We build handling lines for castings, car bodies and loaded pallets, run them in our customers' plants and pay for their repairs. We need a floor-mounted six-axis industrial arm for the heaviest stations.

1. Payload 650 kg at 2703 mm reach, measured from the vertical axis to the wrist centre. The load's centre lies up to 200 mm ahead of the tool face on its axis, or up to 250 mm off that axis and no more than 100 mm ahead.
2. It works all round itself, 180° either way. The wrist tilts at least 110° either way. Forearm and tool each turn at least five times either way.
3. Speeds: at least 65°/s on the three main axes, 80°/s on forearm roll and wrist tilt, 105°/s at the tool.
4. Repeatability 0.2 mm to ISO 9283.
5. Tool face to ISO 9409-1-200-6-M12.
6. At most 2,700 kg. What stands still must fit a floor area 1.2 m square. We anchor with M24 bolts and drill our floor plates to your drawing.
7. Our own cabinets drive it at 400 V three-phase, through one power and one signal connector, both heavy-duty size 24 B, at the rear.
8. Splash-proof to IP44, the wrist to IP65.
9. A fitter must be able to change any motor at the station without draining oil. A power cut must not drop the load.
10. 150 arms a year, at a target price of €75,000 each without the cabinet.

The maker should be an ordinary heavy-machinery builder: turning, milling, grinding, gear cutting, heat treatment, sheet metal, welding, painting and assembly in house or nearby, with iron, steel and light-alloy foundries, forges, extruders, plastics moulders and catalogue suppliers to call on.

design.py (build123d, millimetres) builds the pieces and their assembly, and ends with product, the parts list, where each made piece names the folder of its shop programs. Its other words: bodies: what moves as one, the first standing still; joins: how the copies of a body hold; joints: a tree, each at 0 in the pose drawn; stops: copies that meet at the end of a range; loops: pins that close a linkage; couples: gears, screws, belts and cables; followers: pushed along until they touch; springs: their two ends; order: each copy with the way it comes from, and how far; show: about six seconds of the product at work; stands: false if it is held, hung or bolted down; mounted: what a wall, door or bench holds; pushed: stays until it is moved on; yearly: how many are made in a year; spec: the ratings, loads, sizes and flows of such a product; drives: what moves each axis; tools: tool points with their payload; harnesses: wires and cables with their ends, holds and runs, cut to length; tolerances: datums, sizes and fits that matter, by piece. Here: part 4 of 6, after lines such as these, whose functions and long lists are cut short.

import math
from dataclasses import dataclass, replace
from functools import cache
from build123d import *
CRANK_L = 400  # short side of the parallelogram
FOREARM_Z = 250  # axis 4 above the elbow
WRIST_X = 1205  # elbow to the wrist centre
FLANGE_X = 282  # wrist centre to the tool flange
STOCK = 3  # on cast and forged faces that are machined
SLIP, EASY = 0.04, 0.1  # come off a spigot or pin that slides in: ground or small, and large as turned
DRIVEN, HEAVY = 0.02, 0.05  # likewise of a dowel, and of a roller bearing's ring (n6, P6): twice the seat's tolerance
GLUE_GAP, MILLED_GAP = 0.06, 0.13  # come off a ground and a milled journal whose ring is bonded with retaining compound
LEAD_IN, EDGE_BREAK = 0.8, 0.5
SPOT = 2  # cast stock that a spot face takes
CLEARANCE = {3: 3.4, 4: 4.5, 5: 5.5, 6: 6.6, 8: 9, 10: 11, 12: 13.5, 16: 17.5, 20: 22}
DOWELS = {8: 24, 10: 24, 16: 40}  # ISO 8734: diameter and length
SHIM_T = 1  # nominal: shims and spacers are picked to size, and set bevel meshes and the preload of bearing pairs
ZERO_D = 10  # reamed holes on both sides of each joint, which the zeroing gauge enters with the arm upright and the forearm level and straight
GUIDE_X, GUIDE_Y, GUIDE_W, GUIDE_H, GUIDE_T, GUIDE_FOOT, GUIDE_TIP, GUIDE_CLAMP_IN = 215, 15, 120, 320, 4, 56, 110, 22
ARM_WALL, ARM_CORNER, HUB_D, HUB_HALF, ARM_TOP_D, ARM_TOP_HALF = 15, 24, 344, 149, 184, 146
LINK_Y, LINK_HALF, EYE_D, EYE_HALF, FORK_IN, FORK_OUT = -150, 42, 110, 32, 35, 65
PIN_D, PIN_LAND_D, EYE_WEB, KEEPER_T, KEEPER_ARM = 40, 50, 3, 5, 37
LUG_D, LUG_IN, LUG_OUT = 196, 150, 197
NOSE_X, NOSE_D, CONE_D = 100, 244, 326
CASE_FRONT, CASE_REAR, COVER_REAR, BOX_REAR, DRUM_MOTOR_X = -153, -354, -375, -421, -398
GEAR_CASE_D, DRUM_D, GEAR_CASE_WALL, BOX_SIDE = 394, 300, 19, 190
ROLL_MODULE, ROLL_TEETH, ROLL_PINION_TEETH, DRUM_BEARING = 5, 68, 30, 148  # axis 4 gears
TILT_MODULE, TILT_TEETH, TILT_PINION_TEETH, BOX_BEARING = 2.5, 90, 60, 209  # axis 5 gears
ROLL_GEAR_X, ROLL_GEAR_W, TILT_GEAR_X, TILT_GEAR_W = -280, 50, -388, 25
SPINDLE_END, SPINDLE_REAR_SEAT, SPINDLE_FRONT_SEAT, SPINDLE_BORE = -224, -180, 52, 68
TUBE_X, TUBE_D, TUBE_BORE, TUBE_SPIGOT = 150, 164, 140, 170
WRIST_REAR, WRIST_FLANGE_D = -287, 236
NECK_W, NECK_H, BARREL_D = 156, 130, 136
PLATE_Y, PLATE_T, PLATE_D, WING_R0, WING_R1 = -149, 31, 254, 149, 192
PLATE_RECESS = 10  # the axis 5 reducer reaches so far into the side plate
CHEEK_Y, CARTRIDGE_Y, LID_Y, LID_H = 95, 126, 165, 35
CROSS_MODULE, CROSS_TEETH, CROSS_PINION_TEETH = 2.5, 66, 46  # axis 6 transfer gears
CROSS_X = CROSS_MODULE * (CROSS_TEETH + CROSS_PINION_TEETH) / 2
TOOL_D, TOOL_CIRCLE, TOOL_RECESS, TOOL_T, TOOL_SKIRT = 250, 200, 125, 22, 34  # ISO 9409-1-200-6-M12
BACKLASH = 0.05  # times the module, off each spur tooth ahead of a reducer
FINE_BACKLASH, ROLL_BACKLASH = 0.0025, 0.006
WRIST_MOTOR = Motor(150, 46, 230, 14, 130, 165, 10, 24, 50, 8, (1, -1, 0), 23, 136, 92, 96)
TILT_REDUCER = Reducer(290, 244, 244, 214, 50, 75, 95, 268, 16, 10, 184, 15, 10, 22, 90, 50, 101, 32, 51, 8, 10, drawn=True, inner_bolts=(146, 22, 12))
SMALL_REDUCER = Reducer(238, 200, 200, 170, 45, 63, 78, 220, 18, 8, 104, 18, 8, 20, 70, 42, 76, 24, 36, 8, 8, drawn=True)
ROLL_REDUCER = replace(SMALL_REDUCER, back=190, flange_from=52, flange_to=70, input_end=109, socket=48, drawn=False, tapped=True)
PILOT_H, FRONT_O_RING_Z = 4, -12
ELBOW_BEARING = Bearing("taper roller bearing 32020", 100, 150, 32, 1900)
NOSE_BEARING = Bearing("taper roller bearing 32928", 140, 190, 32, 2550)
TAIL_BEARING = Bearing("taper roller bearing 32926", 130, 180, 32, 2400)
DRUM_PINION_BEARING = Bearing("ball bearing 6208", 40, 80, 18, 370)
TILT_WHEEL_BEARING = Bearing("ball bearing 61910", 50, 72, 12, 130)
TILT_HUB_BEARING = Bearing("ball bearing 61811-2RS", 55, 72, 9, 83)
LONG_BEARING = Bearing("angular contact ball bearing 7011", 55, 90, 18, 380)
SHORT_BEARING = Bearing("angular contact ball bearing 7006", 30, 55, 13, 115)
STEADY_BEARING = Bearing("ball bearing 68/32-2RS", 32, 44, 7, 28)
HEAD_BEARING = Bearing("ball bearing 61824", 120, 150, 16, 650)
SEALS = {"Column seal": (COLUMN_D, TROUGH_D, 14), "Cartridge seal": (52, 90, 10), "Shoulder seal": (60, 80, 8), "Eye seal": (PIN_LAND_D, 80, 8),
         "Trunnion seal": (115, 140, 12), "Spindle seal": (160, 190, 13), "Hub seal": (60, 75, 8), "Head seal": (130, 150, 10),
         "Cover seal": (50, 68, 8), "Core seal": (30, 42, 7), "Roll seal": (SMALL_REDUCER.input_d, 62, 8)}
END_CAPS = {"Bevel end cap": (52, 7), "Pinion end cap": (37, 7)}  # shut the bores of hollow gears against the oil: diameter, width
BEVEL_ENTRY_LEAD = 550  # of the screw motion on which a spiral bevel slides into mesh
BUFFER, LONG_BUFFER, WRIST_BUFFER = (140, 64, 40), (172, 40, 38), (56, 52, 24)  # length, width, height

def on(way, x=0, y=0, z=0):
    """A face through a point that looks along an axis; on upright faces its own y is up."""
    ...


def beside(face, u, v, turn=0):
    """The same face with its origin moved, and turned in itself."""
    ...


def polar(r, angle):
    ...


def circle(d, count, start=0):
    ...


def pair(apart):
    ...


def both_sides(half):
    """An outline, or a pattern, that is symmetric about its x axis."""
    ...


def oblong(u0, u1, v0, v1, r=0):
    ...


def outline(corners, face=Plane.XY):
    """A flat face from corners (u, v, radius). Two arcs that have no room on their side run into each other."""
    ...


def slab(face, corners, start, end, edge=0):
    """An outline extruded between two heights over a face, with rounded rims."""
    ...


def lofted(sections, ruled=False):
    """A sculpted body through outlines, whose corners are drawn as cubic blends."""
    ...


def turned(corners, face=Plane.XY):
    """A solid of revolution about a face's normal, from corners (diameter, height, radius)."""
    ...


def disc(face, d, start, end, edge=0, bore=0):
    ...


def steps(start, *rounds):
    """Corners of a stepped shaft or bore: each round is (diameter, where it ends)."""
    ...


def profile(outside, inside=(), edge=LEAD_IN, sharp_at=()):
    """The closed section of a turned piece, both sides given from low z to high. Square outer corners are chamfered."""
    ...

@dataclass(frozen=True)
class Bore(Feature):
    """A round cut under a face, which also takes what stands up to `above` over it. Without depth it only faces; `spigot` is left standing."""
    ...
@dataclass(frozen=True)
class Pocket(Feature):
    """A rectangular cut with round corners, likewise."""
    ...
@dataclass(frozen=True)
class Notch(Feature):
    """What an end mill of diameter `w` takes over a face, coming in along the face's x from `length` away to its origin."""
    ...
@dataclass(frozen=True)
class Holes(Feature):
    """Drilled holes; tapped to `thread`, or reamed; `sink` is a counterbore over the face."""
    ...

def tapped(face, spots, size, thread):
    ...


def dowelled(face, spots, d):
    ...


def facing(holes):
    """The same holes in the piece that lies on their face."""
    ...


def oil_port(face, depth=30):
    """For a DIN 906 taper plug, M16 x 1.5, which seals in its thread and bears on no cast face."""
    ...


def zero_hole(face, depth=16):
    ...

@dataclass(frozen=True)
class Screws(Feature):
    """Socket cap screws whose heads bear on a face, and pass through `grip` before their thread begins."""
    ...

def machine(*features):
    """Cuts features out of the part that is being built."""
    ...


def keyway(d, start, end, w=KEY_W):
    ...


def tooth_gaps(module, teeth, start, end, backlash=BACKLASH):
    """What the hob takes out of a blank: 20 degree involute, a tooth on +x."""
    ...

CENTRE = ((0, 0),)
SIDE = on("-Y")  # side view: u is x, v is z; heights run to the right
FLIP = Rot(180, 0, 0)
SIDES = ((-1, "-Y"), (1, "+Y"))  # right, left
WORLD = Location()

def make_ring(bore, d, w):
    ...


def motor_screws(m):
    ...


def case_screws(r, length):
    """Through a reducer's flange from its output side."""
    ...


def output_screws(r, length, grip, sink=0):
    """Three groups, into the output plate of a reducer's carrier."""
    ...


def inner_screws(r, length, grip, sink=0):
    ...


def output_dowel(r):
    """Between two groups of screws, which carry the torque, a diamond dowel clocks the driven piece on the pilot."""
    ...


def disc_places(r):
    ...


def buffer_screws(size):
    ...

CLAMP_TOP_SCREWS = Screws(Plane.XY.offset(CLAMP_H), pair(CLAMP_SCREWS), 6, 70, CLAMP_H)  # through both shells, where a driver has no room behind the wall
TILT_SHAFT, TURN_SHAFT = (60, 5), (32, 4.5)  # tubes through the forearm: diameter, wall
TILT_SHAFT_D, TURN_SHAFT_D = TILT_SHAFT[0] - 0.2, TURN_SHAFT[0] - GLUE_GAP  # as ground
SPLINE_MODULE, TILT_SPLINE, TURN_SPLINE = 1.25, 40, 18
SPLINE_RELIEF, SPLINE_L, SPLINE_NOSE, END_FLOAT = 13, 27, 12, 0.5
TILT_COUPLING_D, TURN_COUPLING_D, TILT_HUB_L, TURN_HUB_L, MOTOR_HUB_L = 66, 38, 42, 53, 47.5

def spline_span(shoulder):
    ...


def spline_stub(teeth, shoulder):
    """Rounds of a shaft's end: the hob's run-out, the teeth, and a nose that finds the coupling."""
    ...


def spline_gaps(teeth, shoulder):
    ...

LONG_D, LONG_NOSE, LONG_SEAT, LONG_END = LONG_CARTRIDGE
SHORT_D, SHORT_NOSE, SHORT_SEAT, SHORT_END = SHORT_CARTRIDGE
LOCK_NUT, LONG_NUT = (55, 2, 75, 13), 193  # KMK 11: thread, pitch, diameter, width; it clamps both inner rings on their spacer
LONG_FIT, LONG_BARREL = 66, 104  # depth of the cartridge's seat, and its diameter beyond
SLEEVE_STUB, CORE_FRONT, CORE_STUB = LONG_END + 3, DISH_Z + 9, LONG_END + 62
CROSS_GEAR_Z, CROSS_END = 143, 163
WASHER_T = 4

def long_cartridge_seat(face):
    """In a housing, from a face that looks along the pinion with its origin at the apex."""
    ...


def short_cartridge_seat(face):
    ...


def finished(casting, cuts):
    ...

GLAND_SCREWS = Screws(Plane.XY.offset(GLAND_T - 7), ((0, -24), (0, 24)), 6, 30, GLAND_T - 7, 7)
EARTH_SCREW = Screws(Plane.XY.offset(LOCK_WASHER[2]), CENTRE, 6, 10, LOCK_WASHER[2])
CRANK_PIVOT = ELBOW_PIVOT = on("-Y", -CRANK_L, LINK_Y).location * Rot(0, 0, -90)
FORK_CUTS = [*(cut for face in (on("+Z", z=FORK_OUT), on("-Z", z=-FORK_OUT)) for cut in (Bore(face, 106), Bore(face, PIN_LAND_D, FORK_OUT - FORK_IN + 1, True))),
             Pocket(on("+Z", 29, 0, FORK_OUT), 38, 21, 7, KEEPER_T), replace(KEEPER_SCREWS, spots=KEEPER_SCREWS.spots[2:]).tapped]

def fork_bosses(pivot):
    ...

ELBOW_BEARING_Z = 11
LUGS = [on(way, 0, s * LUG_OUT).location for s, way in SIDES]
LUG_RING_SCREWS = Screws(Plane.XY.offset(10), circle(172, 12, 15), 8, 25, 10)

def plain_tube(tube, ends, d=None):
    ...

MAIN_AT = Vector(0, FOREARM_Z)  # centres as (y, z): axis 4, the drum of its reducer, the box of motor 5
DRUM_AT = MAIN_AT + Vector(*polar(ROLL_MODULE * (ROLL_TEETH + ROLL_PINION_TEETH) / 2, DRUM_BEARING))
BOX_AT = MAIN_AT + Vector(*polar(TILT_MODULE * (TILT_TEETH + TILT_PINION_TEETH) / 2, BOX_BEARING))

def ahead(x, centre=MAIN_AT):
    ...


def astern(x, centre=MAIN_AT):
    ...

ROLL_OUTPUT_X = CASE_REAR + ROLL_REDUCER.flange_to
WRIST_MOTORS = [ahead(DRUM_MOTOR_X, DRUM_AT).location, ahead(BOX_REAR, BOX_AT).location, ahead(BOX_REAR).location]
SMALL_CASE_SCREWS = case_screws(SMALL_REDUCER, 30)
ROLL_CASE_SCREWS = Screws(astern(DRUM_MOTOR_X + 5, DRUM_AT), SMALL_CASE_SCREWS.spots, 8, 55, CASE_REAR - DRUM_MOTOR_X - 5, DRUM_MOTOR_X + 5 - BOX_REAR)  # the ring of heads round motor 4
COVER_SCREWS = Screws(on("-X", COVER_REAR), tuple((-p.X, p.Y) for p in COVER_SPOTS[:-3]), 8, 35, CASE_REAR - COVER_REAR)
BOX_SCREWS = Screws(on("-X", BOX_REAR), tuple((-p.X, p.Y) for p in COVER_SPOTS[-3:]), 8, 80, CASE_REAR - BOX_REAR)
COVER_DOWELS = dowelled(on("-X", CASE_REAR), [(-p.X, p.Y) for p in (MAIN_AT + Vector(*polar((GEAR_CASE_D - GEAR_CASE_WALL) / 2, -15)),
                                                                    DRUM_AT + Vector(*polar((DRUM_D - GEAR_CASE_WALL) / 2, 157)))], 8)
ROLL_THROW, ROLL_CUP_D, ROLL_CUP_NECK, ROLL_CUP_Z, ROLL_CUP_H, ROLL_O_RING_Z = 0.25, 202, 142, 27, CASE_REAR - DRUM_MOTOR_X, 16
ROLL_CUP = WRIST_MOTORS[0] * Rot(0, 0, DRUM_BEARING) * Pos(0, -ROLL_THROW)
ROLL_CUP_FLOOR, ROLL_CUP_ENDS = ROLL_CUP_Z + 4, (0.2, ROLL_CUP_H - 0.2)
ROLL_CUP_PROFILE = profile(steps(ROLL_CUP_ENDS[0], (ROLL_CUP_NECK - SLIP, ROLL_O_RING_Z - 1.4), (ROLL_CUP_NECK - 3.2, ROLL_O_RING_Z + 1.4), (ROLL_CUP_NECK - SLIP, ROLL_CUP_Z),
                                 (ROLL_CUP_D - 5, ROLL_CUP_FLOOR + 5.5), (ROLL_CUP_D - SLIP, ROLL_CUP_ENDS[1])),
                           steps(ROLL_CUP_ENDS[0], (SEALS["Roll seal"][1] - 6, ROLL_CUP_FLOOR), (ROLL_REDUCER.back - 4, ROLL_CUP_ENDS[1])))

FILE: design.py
ROLL_CUP_CUTS = [Bore(on("+Z", 0, ROLL_THROW, ROLL_CUP_ENDS[1]), ROLL_REDUCER.back, ROLL_CUP_ENDS[1] - ROLL_CUP_FLOOR, True, 1),
                 Bore(on("-Z", 0, ROLL_THROW, ROLL_CUP_ENDS[0]), WRIST_MOTOR.spigot, PILOT_H - ROLL_CUP_ENDS[0], True, 1), Bore(on("-Z", 0, ROLL_THROW, PILOT_H), *SEALS["Roll seal"][1:], True, 1),
                 Holes(on("-Z", z=PILOT_H), circle(100, 4), 8, 10),
                 *(Holes(on("+X", ROLL_CUP_D / 2 - 2.5, 0, ROLL_CUP_FLOOR + 2.5), CENTRE, 4, 5).at(Rot(0, 0, a)) for a in range(0, 360, 20))]
# The reducer shares the elbow's bath: it fills, drains and breathes through the cup's ring of holes and two channels in the cover, which pass under its flange
ROLL_CHANNELS, ROLL_CHANNEL = (100, 280), (90, 128, 14, 15)  # bearings; radius from and to, width, depth
# The tilt pinion's front bearing sits in a carrier that is pressed into the gear cover, and which the housing's face shuts in
BEARING_CARRIER, CARRIER_D, CARRIER_T, CARRIER_HUB_D, CARRIER_HUB_L = ahead(CASE_REAR, BOX_AT), 170, 7, 88, TILT_WHEEL_BEARING.w + 4
CARRIER_PROFILE = profile(steps(-CARRIER_T, (CARRIER_D + HEAVY, -0.1), (CARRIER_HUB_D, CARRIER_HUB_L)),
                          steps(-CARRIER_T, (TILT_WHEEL_BEARING.seat, TILT_WHEEL_BEARING.w), (TILT_WHEEL_BEARING.d - 6, CARRIER_HUB_L)))
DRUM_CAP_X, DRUM_CAP_SPIGOT, DRUM_CAP_PLAY = CASE_FRONT + 3, 110, 1
DRUM_CAP = ahead(DRUM_CAP_X, DRUM_AT).location
DRUM_CAP_SCREWS = Screws(Plane.XY.offset(10), circle(134, 12, 15), 8, 25, 10)

DRUM_CAP_PROFILE = profile(steps(-22, (DRUM_CAP_SPIGOT - DRUM_CAP_PLAY, 0), (154, 10)), steps(-22, (DRUM_PINION_BEARING.seat, -4), (70, 0), (0, 10)))
ELBOW_PORTS = [on("-Y", -272, DRUM_AT.X - DRUM_D / 2 - 8, DRUM_AT.Y - 25), on("+Y", -215, GEAR_CASE_D / 2 - 36, FOREARM_Z - 135), on("-Y", -228, LINK_Y - FORK_OUT - 4, 122)]
ELBOW_ZERO = on("+Y", NOSE_X - 24, NOSE_D / 2 + 4, FOREARM_Z)
CABLE_TAB = on("-Z", -325, 55, 46).location * Rot(0, 0, -90)  # carries the clamp under the wrist motors
ELBOW_EARTH = on("-Z", -280, 20, 42).location
CABLE_TAB_SCREWS = Screws(Plane.XY.offset(GUIDE_T), pair(44), 8, 16, GUIDE_T)
CABLE_TAB_CLAMP = Pos(0, -55, GUIDE_T)
CABLE_TAB_THREADS = CLAMP_TOP_SCREWS.tapped_through(GUIDE_T).at(CABLE_TAB_CLAMP)
ELBOW_HOSE_HOLES = tapped(on("-Y", -190, 2 - LUG_OUT, -14), pair(70), 8, 18)  # for the user's hose brackets
BOX_THREADS = replace(BOX_SCREWS.tapped, depth=41)
ELBOW_CUTS = [
    ELBOW_HOSE_HOLES,
    Bore(ahead(NOSE_X), NOSE_D + 6), Bore(ahead(NOSE_X), NOSE_BEARING.seat, NOSE_X - SPINDLE_FRONT_SEAT, True),
    Bore(Plane(DRUM_CAP), 160), Bore(Plane(DRUM_CAP), DRUM_CAP_SPIGOT, 22, True), DRUM_CAP_SCREWS.tapped_through(21).at(DRUM_CAP),
    Pocket(on("-X", CASE_REAR, -80, 297), 570, 474, 11), Pocket(on("-X", CASE_REAR, 0, 60), 140, 26, 11),
    Bore(astern(SPINDLE_REAR_SEAT - 30), TAIL_BEARING.seat, 30, True, 1), COVER_SCREWS.tapped, BOX_THREADS, COVER_DOWELS,
    *(cut.at(lug) for lug in LUGS for cut in (Bore(Plane.XY, LUG_D + 4), Bore(Plane.XY, ELBOW_BEARING.seat, LUG_OUT - ARM_TOP_HALF - ELBOW_BEARING_Z, True),
                                              replace(LUG_RING_SCREWS.tapped, depth=LUG_OUT - LUG_IN + 1))),
    *(cut.at(ELBOW_PIVOT) for cut in FORK_CUTS), *map(oil_port, ELBOW_PORTS, (60, 60, 100)), zero_hole(ELBOW_ZERO), CABLE_TAB_SCREWS.tapped.at(CABLE_TAB), EARTH_SCREW.tapped.at(ELBOW_EARTH)]
BOX_HOLES = tapped(on("-Y", (BOX_REAR + COVER_REAR) / 2, BOX_AT.X - BOX_SIDE / 2, BOX_AT.Y), both_sides([(-12, 64), (12, 64)]), 6, 10)  # for the user's hose brackets
GEAR_COVER_CUTS = [
    Pocket(on("+X", CASE_REAR, -80, 292), 570, 490, 11), ROLL_CASE_SCREWS.clear, COVER_SCREWS.clear, BOX_SCREWS.clear, facing(COVER_DOWELS), BOX_HOLES, Bore(BEARING_CARRIER, CARRIER_D, CARRIER_T, True),
    Bore(Plane.XY.offset(ROLL_CUP_H), ROLL_CUP_D, ROLL_CUP_H - ROLL_CUP_Z, True).at(ROLL_CUP), Bore(Plane.XY.offset(ROLL_CUP_Z), ROLL_CUP_NECK, ROLL_CUP_Z + 1, True).at(ROLL_CUP),
    Bore(astern(DRUM_MOTOR_X, DRUM_AT), 226), Pocket(on("-X", BOX_REAR, -65, 222), 400, 326, 11), *(motor_screws(WRIST_MOTOR).tapped.at(motor) for motor in WRIST_MOTORS),
    *(cut for centre in (MAIN_AT, BOX_AT) for cut in (
        Bore(astern(BOX_REAR, centre), WRIST_MOTOR.spigot, PILOT_H, True), Bore(astern(BOX_REAR + PILOT_H, centre), *SEALS["Cover seal"][1:], True, 1),
        Bore(ahead(TILT_GEAR_X - 5, centre), TILT_WHEEL_BEARING.seat, TILT_WHEEL_BEARING.w, True, 1)))]


def gear_case(face, start, end, inset=0):
    """Two drums that run together underneath."""
    main_r, drum_r = GEAR_CASE_D / 2 - inset, DRUM_D / 2 - inset
    out = Vector(*polar(1, DRUM_BEARING + math.degrees(math.acos((main_r - drum_r) / (DRUM_AT - MAIN_AT).length))))
    with BuildPart() as case:
        with BuildSketch(face.offset(start)) as section:
            with Locations(MAIN_AT):
                Circle(main_r)
            with Locations(DRUM_AT):
                Circle(drum_r)
            Polygon(MAIN_AT, DRUM_AT, DRUM_AT + out * drum_r, MAIN_AT + out * main_r, align=None)
            fillet(section.vertices().sort_by(Axis.Y)[-1], 25 + inset)
        extrude(amount=end - start)
    return case.part


def motor_box(start, end, edge=0):
    return slab(ahead(0, BOX_AT), oblong(-BOX_SIDE / 2, BOX_SIDE / 2, -BOX_SIDE / 2, BOX_SIDE / 2, 10), start, end, edge)


def elbow_casting():
    with BuildPart() as housing:
        add(gear_case(on("+X"), CASE_REAR - STOCK, CASE_FRONT))
        fillet(housing.faces().sort_by(Axis.X)[-1].edges(), 14)
        add(turned([(0, CASE_FRONT - 10), (CONE_D + 3, CASE_FRONT - 10), (NOSE_D, NOSE_X - 14, 100), (NOSE_D, NOSE_X + STOCK), (0, NOSE_X + STOCK)], ahead(0)))
        with BuildPart():  # the fork over the lower arm
            add(slab(on("+X"), [(-84, 310, 20), (-LUG_OUT + 4, 95, 60), (-LUG_OUT + 4, -120, 20), (LUG_OUT - 4, -120, 20), (LUG_OUT - 4, 95, 60), (84, 310, 20)], -175, 94, 12))
            add(slab(SIDE, [(110, 330), (110, -10), (-85, -45), (-190, 90), (-190, 330)], -250, 250), mode=Mode.INTERSECT)
        add([disc(Plane(lug), LUG_D, LUG_IN - LUG_OUT, STOCK, 3) for lug in LUGS])
        add(motor_box(CASE_REAR - STOCK, CASE_REAR + BOX_THREADS.depth - 1))
        # the rear link's fork, and its stay to the right lug
        add(slab(SIDE, [(-CRANK_L - EYE_D / 2, -55, 54), (-350, -55, 20), (-170, 60, 20), (-170, 150, 10), (-345, 150, 10), (-345, 55, 8), (-CRANK_L - EYE_D / 2, 55, 54)], -LINK_Y - FORK_OUT + 1, -LINK_Y + FORK_OUT - 1, 6))
        add(slab(SIDE, [(-400, -52, 8), (-70, -62, 8), (-70, 80, 8), (-330, 50, 8)], 181, LUG_OUT - 2, 3))
        add([slab(Plane.XY, [(-390, -186), (-390, -212), (-250, -212), (-95, -194), (-95, -186)], z, z + 18) for z in (-51, 36)])
        add(fork_bosses(ELBOW_PIVOT))
        add(disc(Plane(DRUM_CAP), 156, -10, STOCK))
        add([slab(SIDE, oblong(-310, -185, 400, 466, 8), *sorted((s * 50, s * 100)), 5) for s, _ in SIDES])  # pads for the user's equipment
        add([*(disc(port, 44, -50, 0, 4) for port in ELBOW_PORTS), slab(ELBOW_ZERO, oblong(-17, 17, -21, 21, 4), -16, 0)])
        add([slab(Plane(CABLE_TAB), oblong(-36, 36, -18, 18, 6), -45, 0), disc(Plane(ELBOW_EARTH), 28, -25, 0)])
        with BuildPart(mode=Mode.SUBTRACT):
            add(gear_case(on("+X"), CASE_REAR - 10, CASE_FRONT - 18, GEAR_CASE_WALL))
            add(turned([(0, SPINDLE_REAR_SEAT - 30), (212, SPINDLE_REAR_SEAT - 30, 5), (250, -160), (0, -160)], ahead(0)), mode=Mode.SUBTRACT)
            add(disc(BEARING_CARRIER, CARRIER_HUB_D + 8, -10, CARRIER_HUB_L + 4, 3))
        add(turned([(0, -220), *steps(-220, (TAIL_BEARING.d - 2 * STOCK, SPINDLE_REAR_SEAT - STOCK), (168, -150)), (CONE_D - 36, -150, 15), (NOSE_D - 16, 36, 10),
                    *steps(36, (178, SPINDLE_FRONT_SEAT + STOCK), (NOSE_BEARING.d - 2 * STOCK, 120)), (0, 120)], ahead(0)), mode=Mode.SUBTRACT)
        with BuildPart(mode=Mode.SUBTRACT):  # the fork's shoulders are hollow too
            add(slab(on("+X"), [(-156, 128, 12), (156, 128, 12), (108, 205, 12), (-108, 205, 12)], -148, 76))
            add(disc(ahead(0), NOSE_D - 20, 37, NOSE_X), mode=Mode.SUBTRACT)
        add(slab(SIDE, [(200, -200, 30), (200, 112, 30), (-70, 106, 50), (-150, 50, 30), (-300, -200, 30)], -LUG_IN, LUG_IN, 12), mode=Mode.SUBTRACT)
        add(slab(SIDE, [(-500, 61), (-306, 61, 10), (-296, 84, 10), (-200, 84, 20), (-200, -70), (-500, -70)], -LINK_Y - FORK_IN, -LINK_Y + FORK_IN), mode=Mode.SUBTRACT)
        for lug in LUGS:
            add(turned(profile(steps(-60, (138, STOCK - 40), (ELBOW_BEARING.d - 2 * STOCK, 10))), Plane(lug)), mode=Mode.SUBTRACT)
        add([disc(Plane(DRUM_CAP), DRUM_CAP_SPIGOT - 2 * STOCK, -30, 10), disc(Plane(ELBOW_PIVOT), PIN_LAND_D - 2 * STOCK, -80, 80)], mode=Mode.SUBTRACT)
    return housing.part


def make_elbow_housing():
    return finished(elbow_casting(), ELBOW_CUTS)


def gear_cover_casting():
    with BuildPart() as cover:
        add(gear_case(on("+X"), COVER_REAR, CASE_REAR + STOCK))
        add([motor_box(BOX_REAR - STOCK, CASE_REAR + STOCK), disc(ahead(0), 260, BOX_REAR - STOCK, CASE_REAR - 5, 8)])
        add(turned([(0, DRUM_MOTOR_X - STOCK), (218, DRUM_MOTOR_X - STOCK), (256, COVER_REAR + 1), (0, COVER_REAR + 1)], ahead(0, DRUM_AT)))
        for centre, teeth in ((MAIN_AT, TILT_TEETH), (BOX_AT, TILT_PINION_TEETH)):
            add(disc(ahead(0, centre), TILT_MODULE * (teeth + 2) + 8, TILT_GEAR_X - 5, -300, 4), mode=Mode.SUBTRACT)
        add([disc(Plane(motor), 62, -10, 60) for motor in WRIST_MOTORS[1:]], mode=Mode.SUBTRACT)
        add(turned(profile(steps(-10, (ROLL_CUP_NECK - 2 * STOCK, ROLL_CUP_Z + STOCK), (ROLL_CUP_D - 2 * STOCK, 60))), Plane(WRIST_MOTORS[0])), mode=Mode.SUBTRACT)
        inner, outer, width, depth = ROLL_CHANNEL
        add([slab(beside(ahead(CASE_REAR, DRUM_AT), 0, 0, a), oblong(inner, outer, -width / 2, width / 2, 5), -depth, 10) for a in ROLL_CHANNELS], mode=Mode.SUBTRACT)
    return cover.part


def make_gear_cover():
    return finished(gear_cover_casting(), GEAR_COVER_CUTS)


def make_bearing_carrier():
    return finished(turned(CARRIER_PROFILE), [])


def make_eccentric_cup():
    return finished(turned(ROLL_CUP_PROFILE), ROLL_CUP_CUTS)


def make_drum_cap():
    return finished(turned(DRUM_CAP_PROFILE), [DRUM_CAP_SCREWS.clear])


def cable_tab_blank():
    with BuildPart() as tab:
        add(slab(Plane.XY, oblong(-40, 40, -73, 16, 8), 0, GUIDE_T))
        machine(CABLE_TAB_SCREWS.clear)
    return tab.part


def make_cable_tab():
    return finished(cable_tab_blank(), [CABLE_TAB_THREADS])


# ================================================================ axis 4 spindle, gears and shafts (z along the forearm, from the elbow)
ROLL_GEAR_END = ROLL_GEAR_X + ROLL_GEAR_W
TUBE_END = WRIST_X + WRIST_REAR
SPINDLE_SHIM_X, HUB_SEAL_X = SPINDLE_REAR_SEAT - TAIL_BEARING.w - SHIM_T, ROLL_GEAR_X + SEALS["Hub seal"][2]
HUB_BEARING_X = HUB_SEAL_X + 2  # the tilt wheel runs between this bearing and the one in the gear cover
TILT_STUB = HUB_BEARING_X + TILT_HUB_BEARING.w + 1
ROLL_WHEEL_SCREWS = Screws(on("-Z", z=ROLL_GEAR_X), circle(101, 12, 15), 16, 80, SPINDLE_END - ROLL_GEAR_X)
ROLL_WHEEL_PROFILE = profile(steps(ROLL_GEAR_X, (ROLL_MODULE * (ROLL_TEETH + 2), ROLL_GEAR_END), (144, SPINDLE_SHIM_X)),
                             steps(ROLL_GEAR_X, (SEALS["Hub seal"][1], HUB_SEAL_X), (TILT_HUB_BEARING.seat, HUB_BEARING_X + TILT_HUB_BEARING.w),
                                   (SPINDLE_BORE, SPINDLE_END), (TAIL_BEARING.bore + SLIP, SPINDLE_SHIM_X)))
ROLL_PINION_Z = ROLL_GEAR_END + 2 - ROLL_OUTPUT_X
ROLL_PINION_SEAT = DRUM_CAP_X - 22 - ROLL_OUTPUT_X
ROLL_PINION_SCREWS = output_screws(SMALL_REDUCER, 70, ROLL_PINION_Z)
ROLL_PINION_DOWEL = facing(output_dowel(SMALL_REDUCER))
ROLL_PINION_PROFILE = profile(steps(0, (ROLL_MODULE * (ROLL_PINION_TEETH + 2), ROLL_PINION_Z), (50, ROLL_PINION_SEAT), (DRUM_PINION_BEARING.journal, ROLL_PINION_SEAT + DRUM_PINION_BEARING.w)),
                              steps(0, (SMALL_REDUCER.pilot, PILOT_H + 1), (0, ROLL_PINION_SEAT + DRUM_PINION_BEARING.w)))
TUBE_CIRCLE, WRIST_CIRCLE = 214, 208
TUBE_SCREWS = Screws(Plane.XY.offset(TUBE_X + 24), circle(TUBE_CIRCLE, 16, 11.25), 12, 45, 24, SPOT)  # the heads at both ends bear on spot faces
WRIST_SCREWS = Screws(on("-Z", z=TUBE_END - 19), circle(WRIST_CIRCLE, 16, 11.25), 12, 35, 19, SPOT)
TUBE_DOWEL, WRIST_DOWEL = dowelled(Plane.XY.offset(TUBE_X), circle(TUBE_CIRCLE, 1, 90), 10), dowelled(on("-Z", z=TUBE_END), circle(WRIST_CIRCLE, 1), 10)
FOREARM_CUTS = [TUBE_SCREWS.clear, WRIST_SCREWS.clear, facing(TUBE_DOWEL), facing(WRIST_DOWEL)]
SPINDLE_PROFILE = profile(steps(SPINDLE_END, (TAIL_BEARING.bore, SPINDLE_REAR_SEAT + 4), (134, SPINDLE_FRONT_SEAT - 4), (NOSE_BEARING.journal, SPINDLE_FRONT_SEAT + NOSE_BEARING.w), (160, NOSE_X + 3), (NOSE_D - 2, TUBE_X)),
                          steps(SPINDLE_END, (SPINDLE_BORE, TUBE_X - 7), (TUBE_SPIGOT, TUBE_X)))
ZERO_TAB = on("+X", NOSE_D / 2 - 4, 0, TUBE_X - 22).location  # the zeroing gauge's seat on axis 4
ZERO_TAB_SCREWS = Screws(beside(Plane.XY.offset(KEEPER_T), 0, 0, 90), pair(24), 5, 12, KEEPER_T)
SPINDLE_CUTS = [ROLL_WHEEL_SCREWS.tapped, TUBE_SCREWS.tapped, TUBE_DOWEL, Pocket(Plane(ZERO_TAB), 80, 40, 9), ZERO_TAB_SCREWS.tapped.at(ZERO_TAB), zero_hole(Plane(ZERO_TAB))]
TILT_GEAR_END, TILT_WHEEL_BORE, MOTOR_COUPLING_X = TILT_GEAR_X + TILT_GEAR_W, TURN_COUPLING_D + 2, BOX_REAR + PILOT_H + 0.5
TILT_WHEEL_PROFILE = profile(steps(MOTOR_COUPLING_X, (TILT_WHEEL_BEARING.journal, TILT_GEAR_X - 5), (56, TILT_GEAR_X), (TILT_MODULE * (TILT_TEETH + 2), TILT_GEAR_END),
                                   (SEALS["Hub seal"][0], HUB_BEARING_X - 0.3), (TILT_HUB_BEARING.bore, TILT_STUB), *spline_stub(TILT_SPLINE, TILT_STUB)),
                             steps(MOTOR_COUPLING_X, (TILT_WHEEL_BORE, spline_span(TILT_STUB)[1] + SPLINE_NOSE)), sharp_at=[TILT_STUB, TILT_STUB + SPLINE_RELIEF])
# The tilt pinion runs between two bearings, behind a seal and an end cap: motor 5 slides out of its keyed bore, and the oil stays in.
TILT_PINION_Z, TILT_PINION_SEAT, TILT_PINION_FRONT = TILT_GEAR_X - BOX_REAR, WRIST_MOTOR.shaft_l + 0.5, CASE_REAR - BOX_REAR
TILT_PINION_END, (PINION_CAP_D, PINION_CAP_W) = TILT_PINION_FRONT + TILT_WHEEL_BEARING.w, END_CAPS["Pinion end cap"]
TILT_PINION_PROFILE = profile(steps(PILOT_H + 0.5, (TILT_WHEEL_BEARING.journal, TILT_PINION_Z - 5), (56, TILT_PINION_Z), (TILT_MODULE * (TILT_PINION_TEETH + 2), TILT_PINION_Z + TILT_GEAR_W),
                                    (56, TILT_PINION_FRONT - 0.3), (TILT_WHEEL_BEARING.bore, TILT_PINION_END)),
                              steps(PILOT_H + 0.5, (WRIST_MOTOR.shaft, TILT_PINION_SEAT), (33, TILT_PINION_END - PINION_CAP_W), (PINION_CAP_D, TILT_PINION_END)))
TILT_SHAFT_ENDS = (TILT_STUB + END_FLOAT + TILT_HUB_L, WRIST_X - SLEEVE_STUB - END_FLOAT - TILT_HUB_L)
TURN_SHAFT_ENDS = (MOTOR_COUPLING_X + MOTOR_HUB_L, WRIST_X - CORE_STUB - END_FLOAT - TURN_HUB_L)
STEADY_X = round(sum(TURN_SHAFT_ENDS) / 2)  # without a bearing here the turn shaft would whirl at its top speed
STEADY_RING = (STEADY_BEARING.d - 0.6, 50.6, STEADY_BEARING.w)  # rubber, squeezed by a sixth


def make_tilt_shaft():
    return plain_tube(TILT_SHAFT, TILT_SHAFT_ENDS, TILT_SHAFT_D)


def make_turn_shaft():
    return plain_tube(TURN_SHAFT, TURN_SHAFT_ENDS, TURN_SHAFT_D)


def spur_gear(section, module, teeth, start, end, cuts=(), keyed=None, splined=None, backlash=BACKLASH):
    with BuildPart() as gear:
        add(turned(section))
        if keyed or splined:
            add(keyway(*keyed) if keyed else spline_gaps(*splined), mode=Mode.SUBTRACT)
        machine(*cuts)
        add(tooth_gaps(module, teeth, start - 1, end + 1, backlash), mode=Mode.SUBTRACT)
    return gear.part


def make_roll_wheel():
    return spur_gear(ROLL_WHEEL_PROFILE, ROLL_MODULE, ROLL_TEETH, ROLL_GEAR_X, ROLL_GEAR_END, [ROLL_WHEEL_SCREWS.clear], backlash=ROLL_BACKLASH)


def make_roll_pinion():
    return spur_gear(ROLL_PINION_PROFILE, ROLL_MODULE, ROLL_PINION_TEETH, 0, ROLL_PINION_Z, [ROLL_PINION_SCREWS.clear, ROLL_PINION_DOWEL], backlash=ROLL_BACKLASH)


def make_tilt_wheel():
    return spur_gear(TILT_WHEEL_PROFILE, TILT_MODULE, TILT_TEETH, TILT_GEAR_X, TILT_GEAR_END, splined=(TILT_SPLINE, TILT_STUB))


def make_tilt_pinion():
    return spur_gear(TILT_PINION_PROFILE, TILT_MODULE, TILT_PINION_TEETH, TILT_PINION_Z, TILT_PINION_Z + TILT_GEAR_W, keyed=(WRIST_MOTOR.shaft, 0, TILT_PINION_SEAT, WRIST_MOTOR.keyway))


def make_spindle():
    return finished(turned(SPINDLE_PROFILE), SPINDLE_CUTS)


def tube_ends(stock=0):
    """The turned faces and spigots at both ends of the forearm."""
    spigot = TUBE_SPIGOT - EASY + 2 * stock
    return [[(spigot - 2 * LEAD_IN, z + way * (6 + stock)), (spigot, z + way * (6 + stock - LEAD_IN)), (spigot, z + way * stock), (d, z + way * stock)]
            for z, way, d in ((TUBE_X, -1, NOSE_D), (TUBE_END, 1, WRIST_FLANGE_D))]


def forearm_casting(stock=STOCK):
    (rear, front), seat, back = tube_ends(stock), TUBE_X + TUBE_SCREWS.grip, TUBE_END - WRIST_SCREWS.grip - SPOT
    with BuildPart() as tube:
        add(turned([*rear, (NOSE_D, seat + 3, 4), (190, seat + 28, 30), (TUBE_D, seat + 95, 200), (TUBE_D, TUBE_END - 80, 60), (180, TUBE_END - 42, 20), (180, back, 3),
                    (WRIST_FLANGE_D, back, 3), *reversed(front), (TUBE_BORE, front[0][1]), (TUBE_BORE, rear[0][1])]))
        add([slab(beside(TUBE_SCREWS.face, u, v, math.degrees(math.atan2(v, u))), oblong(-11.5, 40, -11.5, 11.5, 11), SPOT, 60) for u, v in TUBE_SCREWS.spots], mode=Mode.SUBTRACT)
    return tube.part


def make_forearm():
    return finished(forearm_casting(0), FOREARM_CUTS)


def make_zero_tab():
    with BuildPart() as tab:
        add(slab(Plane.XY, oblong(-21, 21, -19, 19, 3), 0, KEEPER_T))
        machine(ZERO_TAB_SCREWS.clear, Holes(ZERO_TAB_SCREWS.face, CENTRE, ZERO_D + 1, KEEPER_T + 1))
    return tab.part


# ================================================================ wrist (from its centre)
NECK = Plane(on("+X").location * FLIP)  # looks back along the forearm
CROSS_SHAFTS = [on("+Y"), on("+Y", CROSS_X)]
CARTRIDGE_TURNS = (0, 30)  # the second one's screws lie between those of the axis 6 reducer
SIDE_PLATE, PLATE_SEAT = on("-Y", y=PLATE_Y).location, Pos(0, 0, PLATE_RECESS)
TILT_OUTPUT = SIDE_PLATE * PLATE_SEAT
TOOL_OUTPUT = on("+X", FLANGE_X - TOOL_T).location
DRUM_Y = PLATE_RECESS - PLATE_Y - TILT_REDUCER.flange_to  # seat of the axis 5 reducer, to the right
HEAD_X = FLANGE_X - TOOL_T - SMALL_REDUCER.flange_to  # seat of the axis 6 reducer
TILT_CASE_SCREWS = case_screws(TILT_REDUCER, 40)
PLATE_SCREWS = [screws(TILT_REDUCER, 25, PLATE_T - PLATE_RECESS - sink, sink).at(PLATE_SEAT) for screws, sink in ((output_screws, 11), (inner_screws, 12.5))]
WING_ROW = [polar(170, 9.5 * k) for k in range(-3, 4)]
WING_DOWELS = dowelled(Plane.XY, WING_ROW[1::4], 16)  # they take the peak torque of axis 5 at 200 MPa
WING_SCREWS = Screws(Plane.XY.offset(9), tuple(spot for spot in WING_ROW if spot not in WING_DOWELS.spots), 16, 35, 9, PLATE_T - 9)
TOOL_SCREWS = output_screws(SMALL_REDUCER, 20, 6.5, 9)
HEAD_BEARING_Y, WEAR_SLEEVE_Y = CARTRIDGE_Y - 2 - HEAD_BEARING.w, CHEEK_Y - 2
# The head's seal runs on a hardened sleeve, plunge ground to Ra 0.4. Retaining compound holds and seals it on the bearing's journal
WEAR_SLEEVE_PROFILE = profile(*(steps(WEAR_SLEEVE_Y, (d, HEAD_BEARING_Y)) for d in (SEALS["Head seal"][0], HEAD_BEARING.bore)), 1)
# The tool flange meets a buffer 0.3 degrees past the range. Squeezed to half its height, at 128 degrees, it has taken the payload's 190 J with about 45 kN.
TILT_RANGE, TILT_ROOM, WRIST_BUFFER_X, WRIST_BUFFER_GAP = 125, 128.6, 234, 1.5
WRIST_BUFFERS = [side * Rot(0, -TILT_RANGE, 0) * on("-Z", WRIST_BUFFER_X, 0, TOOL_D / 2 + WRIST_BUFFER_GAP + WRIST_BUFFER[2]).location for side in (WORLD, FLIP)]
HEAD_RIM_X, HEAD_BOSS_D = 182, SHORT_D + 15
# Fillers on top and drains underneath; the transfer gears share the head's oil through the open bearings of its cartridge
WRIST_PORTS = [on("+Z", 0, 12, 80), on("-Z", 0, 12, -80)]
HEAD_PORTS = [*(Plane((138, 0, s * 66.5), z_dir=(-6, 0, s * 5)) for s in (1, -1)), on("-Z", 0, 144, -106)]
WRIST_ZERO, HEAD_ZERO = Rot(0, 0, 135), on("+Y", FLANGE_X - TOOL_T - 24, 160)  # zeroing holes of axes 5 and 6
TRANSFER_CASE = both_sides([(-105, 110, 102), (221, 78, 55)])
WRIST_COVER_SCREWS = Screws(on("+Y", y=LID_Y + 8), tuple(both_sides([(89, 34), (31, 89), (-50, 85), (-125, 77), (-205, 40)])), 6, 20, 8)
WRIST_BODY_CUTS = [
    Bore(NECK.offset(-WRIST_REAR), WRIST_FLANGE_D + 4), Bore(NECK.offset(-WRIST_REAR), TUBE_SPIGOT, 7, True), Bore(NECK.offset(-WRIST_REAR - 7), 142, -WRIST_REAR - 7 - LONG_SEAT),
    *long_cartridge_seat(NECK), *(cut.at(on("+X", -WRIST_X).location) for cut in (WRIST_SCREWS.tapped, WRIST_DOWEL)),
    Bore(SIDE.offset(DRUM_Y), TILT_REDUCER.d + 4), Bore(SIDE.offset(DRUM_Y), TILT_REDUCER.back, 21, True), TILT_CASE_SCREWS.tapped.at(TILT_OUTPUT),
    Bore(on("+Y", y=CARTRIDGE_Y), BARREL_D + 4), Bore(on("+Y", y=CARTRIDGE_Y), 174, CARTRIDGE_Y - WEAR_SLEEVE_Y, True, spigot=HEAD_BEARING.bore - MILLED_GAP),
    *short_cartridge_seat(CROSS_SHAFTS[0]),
    *(buffer_screws(WRIST_BUFFER).tapped.at(place) for place in WRIST_BUFFERS), *(oil_port(port, 36) for port in WRIST_PORTS),
    zero_hole(on("+X", TILT_REDUCER.d / 2, 0, -TILT_REDUCER.flange_to - 14)).at(TILT_OUTPUT * WRIST_ZERO)]
HEAD_CUTS = [
    Bore(on("+X", HEAD_X), SMALL_REDUCER.d + 4), Bore(on("+X", HEAD_X), SMALL_REDUCER.back, 16, True), replace(SMALL_CASE_SCREWS.tapped, depth=16).at(TOOL_OUTPUT),
    Pocket(on("+Y", 58, LID_Y), 334, 228, 11), *(Bore(shaft.offset(CARTRIDGE_Y), d) for shaft, d in zip(CROSS_SHAFTS, (166, 118))),
    Bore(on("+Y", y=CARTRIDGE_Y), HEAD_BEARING.seat, CARTRIDGE_Y - CHEEK_Y + 1, True), *short_cartridge_seat(beside(CROSS_SHAFTS[1], 0, 0, CARTRIDGE_TURNS[1])), WRIST_COVER_SCREWS.tapped,
    Pocket(on("-Y", 155, PLATE_Y), 90, 236, 11), WING_SCREWS.tapped.at(SIDE_PLATE), WING_DOWELS.at(SIDE_PLATE),
    *map(oil_port, HEAD_PORTS, (54, 54, 24)), zero_hole(HEAD_ZERO, 32)]
SIDE_PLATE_CUTS = [Pocket(on("-Z", 140), 116, 250, 11), Bore(on("-Z"), 2 * WING_R0, PLATE_RECESS), Bore(on("-Z", z=PLATE_RECESS), TILT_REDUCER.pilot, PILOT_H + 1, True),
                   *(screws.clear for screws in PLATE_SCREWS), WING_SCREWS.clear, facing(output_dowel(TILT_REDUCER)).at(PLATE_SEAT), replace(facing(WING_DOWELS), depth=PLATE_T - 4)]
SIDE_PLATE_ZERO = zero_hole(on("+X", PLATE_D / 2, 0, PLATE_RECESS + 9)).at(WRIST_ZERO)
WRIST_COVER_CUTS = [Pocket(on("-Y", 58, LID_Y), 334, 228, 11), WRIST_COVER_SCREWS.clear,
                    *(Notch(beside(WRIST_COVER_SCREWS.face, u, v, math.degrees(math.atan2(v, u - min(max(u, -170), 0)))), 12, 26, LID_H - WRIST_COVER_SCREWS.grip)
                      for u, v in WRIST_COVER_SCREWS.spots)]
TOOL_FLANGE_PROFILE = profile(steps(-TOOL_SKIRT, (TOOL_D - 8, -14), (TOOL_D, TOOL_T)), steps(-TOOL_SKIRT, (SMALL_REDUCER.front + 3, 0), (SMALL_REDUCER.pilot, TOOL_T - 7), (TOOL_RECESS, TOOL_T)), 1)
TOOL_FLANGE_CUTS = [TOOL_SCREWS.clear, tapped(Plane.XY.offset(TOOL_T), circle(TOOL_CIRCLE, 6), 12, TOOL_T + 4), Holes(Plane.XY.offset(TOOL_T), (polar(TOOL_CIRCLE / 2, 90),), 12, 14, ream=True),
                    replace(output_dowel(SMALL_REDUCER), face=Plane.XY.offset(TOOL_T - 7), depth=TOOL_T - 5)]
TOOL_FLANGE_ZERO = zero_hole(on("+Y", HEAD_ZERO.origin.X, TOOL_D / 2 - 4), 12).within(TOOL_OUTPUT)
CROSS_HUB_D = 42  # closes over the keyway, and clears the bearing's outer ring
CROSS_GEAR_PROFILES = {teeth: profile(steps(SHORT_END, (CROSS_HUB_D, CROSS_GEAR_Z), (CROSS_MODULE * (teeth + 2), CROSS_END)), steps(SHORT_END, (SHORT_BEARING.bore, CROSS_END))) for teeth in (CROSS_TEETH, CROSS_PINION_TEETH)}


def drum(grow=0):
    """The wrist body about axis 5; grown, the room that the head leaves it."""
    d, barrel = TILT_REDUCER.d + 2 * grow, BARREL_D + 2 * grow
    end = DRUM_Y + STOCK + 30 * grow
    return turned([(0, -CARTRIDGE_Y - STOCK), (barrel, -CARTRIDGE_Y - STOCK), (barrel, 8 - grow, 20), (d, 48 - grow, 8), (d, end), (0, end)], SIDE)

def wrist_body_casting():
    with BuildPart() as body:
        add(drum())
        add(slab(NECK, oblong(-NECK_W / 2, NECK_W / 2, -NECK_H / 2, NECK_H / 2, 42), 0, 220, 10))
        add(turned([(0, 190), (124, 190), (168, 212, 30), (182, 240, 20), (WRIST_FLANGE_D, 260, 8), (WRIST_FLANGE_D, STOCK - WRIST_REAR), (0, STOCK - WRIST_REAR)], NECK))
        length, width, height = WRIST_BUFFER
        seat = oblong(-length / 2 - 1, length / 2 + 1, -width / 2 - 1, width / 2 + 1, 5)
        add([slab(Plane(place), seat, -15, 0) for place in WRIST_BUFFERS])
        add([slab(Plane(place), oblong(-length / 2 - 1, length, -width / 2 - 10, width / 2 + 10, 5), 0, height) for place in WRIST_BUFFERS], mode=Mode.SUBTRACT)  # room to bulge
        head = [disc(CROSS_SHAFTS[1], HEAD_BOSS_D, -22, CHEEK_Y, 20), disc(on("+X"), SMALL_REDUCER.d, HEAD_RIM_X - 7, FLANGE_X - TOOL_T - TOOL_SKIRT, 6)]
        add([Rot(0, s * TILT_ROOM, 0) * room for s in (-1, 1) for room in head], mode=Mode.SUBTRACT)  # hollows for the head while a buffer is squeezed
        add([disc(port, 32, -22, 0) for port in WRIST_PORTS])
        add(turned(profile(steps(0, (113, LONG_NOSE), (LONG_D - 1, 120), (113, LONG_SEAT - LONG_FIT + 2), (LONG_D - 2 * STOCK, LONG_SEAT + STOCK), (136, 300))), NECK), mode=Mode.SUBTRACT)
        add(turned([(0, -140), *steps(-140, (SHORT_D - 2 * STOCK, -60), (86, -30)), *steps(-15, (115, DRUM_Y - 21 + STOCK), (TILT_REDUCER.back - 2 * STOCK, 100)), (0, 100)], SIDE), mode=Mode.SUBTRACT)
    return body.part


def make_wrist_body():
    return finished(wrist_body_casting(), WRIST_BODY_CUTS)


def make_wear_sleeve():
    return finished(turned(WEAR_SLEEVE_PROFILE), [])


def head_casting():
    with BuildPart() as head:
        add(turned([(0, 126), (104, 126, 20), (SMALL_REDUCER.d, HEAD_RIM_X, 3), (SMALL_REDUCER.d, HEAD_X + STOCK), (0, HEAD_X + STOCK)], on("+X")))
        add(disc(CROSS_SHAFTS[1], HEAD_BOSS_D, -22, CHEEK_Y + 25, 20))
        for rows in (((PLATE_Y - STOCK, 116, 112), (-122, 116, 112), (-50, 140, 70)), ((CHEEK_Y + 4, 135, 74), (40, 150, 70))):  # wings to the side plate and to the gear case
            add(lofted([outline([(rear, half, 6), (160, half, 10), (WING_R1 + 4, 0, 150), (160, -half, 10), (rear, -half, 6)], on("-Y", y=y)) for y, rear, half in rows], True))
        add(drum(WING_R0 - TILT_REDUCER.d / 2), mode=Mode.SUBTRACT)
        add(slab(SIDE, TRANSFER_CASE, -LID_Y - STOCK, -CHEEK_Y, 3))
        add(lofted([outline(oblong(129, top, -half, half, 6), on("+X", x)) for x, top, half in ((195, 162, 68), (232, 158, 50), (258, 144, 18))]))  # nose
        add([disc(HEAD_ZERO, 22, -14, 0), disc(HEAD_PORTS[-1], 32, -14, 0)])
        add(turned([(0, HEAD_X + STOCK), (SMALL_REDUCER.d + 5, HEAD_X + STOCK), (SMALL_REDUCER.d + 5, 212), (TOOL_D + 6, 222), (TOOL_D + 6, 300), (0, 300)], on("+X")), mode=Mode.SUBTRACT)
        for shaft, teeth in zip(CROSS_SHAFTS, CROSS_GEAR_PROFILES):
            add(disc(shaft, CROSS_MODULE * (teeth + 2) + 6, CARTRIDGE_Y + STOCK, 200, 3), mode=Mode.SUBTRACT)
        add(disc(CROSS_SHAFTS[0], HEAD_BEARING.d - 2 * STOCK, CHEEK_Y - 2, 140), mode=Mode.SUBTRACT)
        add(turned([(0, -12), (60, -12, 10), *steps(15, (SHORT_D + 2, 56), (SHORT_D - 2 * STOCK, 140)), (0, 140)], CROSS_SHAFTS[1]), mode=Mode.SUBTRACT)
        add(turned([(0, 142), (40, 142), *steps(166, (88, HEAD_X - 16 + STOCK), (SMALL_REDUCER.back - 2 * STOCK, 210)), (0, 210)], on("+X")), mode=Mode.SUBTRACT)
        add(slab(on("+X"), oblong(0, 98, -16, 16, 4), 170, 190), mode=Mode.SUBTRACT)
    return head.part


def make_wrist_head():
    return finished(head_casting(), HEAD_CUTS)


def side_plate_casting():
    with BuildPart() as plate:
        r = PLATE_D / 2
        add(slab(Plane.XY, both_sides([(-r, r + 12, r), (WING_R1 + 10, 108)]), -STOCK, PLATE_T))
        add(turned([(0, -10), (2 * WING_R1, -10), (2 * WING_R1, 19, 4), (PLATE_D + 8, PLATE_T + 1), (0, PLATE_T + 1)]), mode=Mode.INTERSECT)
        chamfer(plate.faces().filter_by(Plane.XY).sort_by(Axis.Z)[-1].edges().filter_by_position(Axis.X, -r - 1, 60), 7)
        recess = (-STOCK, PLATE_RECESS - STOCK)
        add([disc(Plane.XY, 2 * (WING_R0 - STOCK), *recess), slab(Plane.XY, oblong(0, 100, -WING_R0, WING_R0), *recess)], mode=Mode.SUBTRACT)
    return plate.part


def make_side_plate():
    return finished(side_plate_casting(), [*SIDE_PLATE_CUTS, SIDE_PLATE_ZERO])


def wrist_cover_casting():
    def section(y, inset):
        return outline([(x - math.copysign(inset, x), z - math.copysign(inset, z), r - inset) for x, z, r in TRANSFER_CASE], on("-Y", y=y))

    with BuildPart() as cover:
        add(lofted([section(LID_Y - STOCK, 0), section(LID_Y + 12, 1), section(LID_Y + LID_H, 24)], True))
        fillet(cover.faces().sort_by(Axis.Y)[-1].edges(), 10)
        add(lofted([section(LID_Y - STOCK - 1, 22), section(LID_Y + LID_H - 10, 32)], True), mode=Mode.SUBTRACT)
    return cover.part


def make_wrist_cover():
    return finished(wrist_cover_casting(), WRIST_COVER_CUTS)


def cross_gear(teeth):
    return spur_gear(CROSS_GEAR_PROFILES[teeth], CROSS_MODULE, teeth, CROSS_GEAR_Z, CROSS_END, keyed=(SHORT_BEARING.bore, SHORT_END, CROSS_END))


def make_transfer_wheel():
    return cross_gear(CROSS_TEETH)


def make_transfer_pinion():
    return cross_gear(CROSS_PINION_TEETH)


def make_end_washer():
    return make_ring(CLEARANCE[8], 36, WASHER_T)


def make_tool_flange():
    return finished(turned(TOOL_FLANGE_PROFILE), [*TOOL_FLANGE_CUTS, TOOL_FLANGE_ZERO])


# ================================================================ how it goes together
PLACES, CARRIERS, JOINS, SCREW_SIZES = {}, {}, [], set()


def copy(name, carrier, place, join=None):
    """Enters one more copy of a piece. The carrier is its body, or the copy that it sits on."""
    PLACES.setdefault(name, []).append(place)
    label = f"{name}-{len(PLACES[name])}"
    CARRIERS[label] = carrier
    JOINS.extend([[label, carrier, join]] if join else [])
    return label


def body_of(label):
    return body_of(CARRIERS[label]) if label in CARRIERS else label


def lift(place, z):
    return place * Pos(0, 0, z)


def point(place, x=0, y=0, z=0):
    return [round(v, 3) for v in (place * Pos(x, y, z)).position]


def way(place, x=0, y=0, z=1):
    return [round(v, 6) for v in (place * Pos(x, y, z)).position - place.position]


def step(labels, place, travel):
    """They come along the z of a place: from above it, or from below if the travel is negative."""
    return {"put": labels, "from": way(place, z=math.copysign(1, travel)), "travel": abs(travel)} if travel else {"put": labels}


def put(name, carrier, place, travel=0, join=None, along=None):
    return step([copy(name, carrier, place, join)], place * on(along or "+Z").location, travel)


def group(name, work, place, travel, along="+Z"):
    """Built aside, then put in as one."""
    return [{"group": name, "steps": work}, step(["@" + name], place * on(along).location, travel)]


def meshed(name, work, place, travel, gear):
    """A group with a spiral bevel, which is turned a little over the last of its way, as its teeth enter their mate's."""
    depth = 3 * gear.module
    return [{"group": name, "steps": work},
            {"put": ["@" + name], "path": [way(place, z=depth), way(place, z=travel - depth)], "lead": gear.hand * BEVEL_ENTRY_LEAD, "at": point(place)}]


def screw_in(screws, carrier, *places):
    # Class 12.9, tightened to torque with thread locker, which also seals the holes that run into an oil chamber. Neither is listed
    SCREW_SIZES.add((screws.size, screws.length))
    labels = [copy(f"Screw M{screws.size}x{screws.length}", carrier, place * screws.face.location * Pos(*spot)) for place in places for spot in screws.spots]
    return step(labels, places[0] * screws.face.location, screws.length + screws.sink + 2)


def one_by_one(screws, carrier, place, then):
    """Screws that are brought up singly, by further moves that depend on where each stands."""
    together = screw_in(screws, carrier, place)
    out = [together["travel"] * v for v in together["from"]]
    return [{"put": [label], "path": [out, *then(*spot)]} for label, spot in zip(together["put"], screws.spots)]


def bearing(b, seat, shaft, place, travel, on_shaft="press"):
    return step([copy(b.ring("outer"), seat, place, "press"), copy(b.ring("inner"), shaft, place, on_shaft)], place, travel)


def seal(name, seat, face, travel=30):
    """Flush under a face, lip inward."""
    return put(name, seat, face * FLIP, -travel, "press")


def key(seat, shaft, place):
    return put(f"Key 8x7x{int(seat.h)}", shaft, place * seat.face.location, 15, "press")


def dowels(holes, seat, place, diamond=False):
    """With `diamond` the last one is relieved toward the first, or toward the pilot if it stands alone."""
    length, face = DOWELS[holes.d], place * holes.face.location
    plain, last = holes.spots[:-1] if diamond else holes.spots, holes.spots[-1]
    labels = [copy(f"Dowel {holes.d}x{length}", seat, face * Pos(*spot, -length / 2), "press") for spot in plain]
    if diamond:
        relief = Vector(last) - Vector((plain or CENTRE)[0])
        labels.append(copy(f"Diamond dowel {holes.d}x{length}", seat, face * Plane((*last, -length / 2), relief, (0, 0, 1)).location, "press"))
    return step(labels, face, length)


def earth_point(carrier, place, *then):
    path = [way(place, z=40), *then]
    return [{"put": [copy("Earth lock washer", carrier, place)], "path": path}, *one_by_one(EARTH_SCREW, carrier, place, lambda u, v: path)]


def buffer(name, size, carrier, place):
    return [put(name, carrier, place, 30), screw_in(buffer_screws(size), carrier, place)]


def cable_clamp(name, carrier, place, *then):
    return [{"put": [copy(name, carrier, place)], "path": [way(place, z=50), *then]}, screw_in(CLAMP_TOP_SCREWS, carrier, place)]


def cable_gland(carrier, place):
    return [put("Cable gland", carrier, place, 10), screw_in(GLAND_SCREWS, carrier, place)]


def oil_plugs(carrier, place, *ports):
    # The oil, and the anaerobic sealant on the flat joints of each chamber, are not drawn
    return [put("Oil plug", carrier, place * port.location, 20) for port in ports]


def motor(name, carrier, rotor, place, turn=0):
    parts = [copy(f"{name} {part}", *((rotor, place * Rot(0, 0, turn)) if part == "rotor" else (carrier, place))) for part in MOTOR_PARTS]
    return [step(parts, place, -MOTORS[name][0].shaft_l - 20), screw_in(motor_screws(MOTORS[name][0]), carrier, place)]


def reducer(name, case, output, drive, place, output_turn=0, input_turn=0):
    r, out = REDUCERS[name][0], place * Rot(0, 0, output_turn)
    parts = [copy(f"{name} case", case, place), copy(f"{name} output", output, out), copy(f"{name} input", drive, place * Rot(0, 0, input_turn)),
             *(copy(f"{name} disc", output, out * at) for at in disc_places(r))]  # the discs orbit as they turn with the output
    return [{"put": parts}, put(f"{name} O-ring", case, place, -40), *([dowels(output_dowel(r), parts[1], out, diamond=True)] if r.dowel else [])]


def input_bevel(label, seat, screw, shaft, place):
    """Keyed, slid into a reducer's hollow input, and screwed fast: no press force goes through the reducer's bearings."""
    return [*group(label.lower(), [put(label.split("-")[0], shaft, place), key(seat, label, place)], place, -70), screw_in(screw, shaft, place)]


def long_cartridge(n, gear, carrier, shaft, place):
    case = f"Long cartridge-{n}"
    return [put("Long cartridge", carrier, place), put("Long shim", carrier, lift(place, LONG_SEAT), -170), bearing(LONG_BEARING, case, f"{gear}-1", lift(place, LONG_NOSE), -30),
            put(gear, shaft, place, -240), put("Long spacer", f"{gear}-1", place, 200), bearing(LONG_BEARING, case, f"{gear}-1", lift(place, LONG_NUT - LONG_BEARING.w), 110),
            put("Lock nut", f"{gear}-1", lift(place, LONG_NUT), 90), seal("Cartridge seal", case, lift(place, LONG_END), 80)]
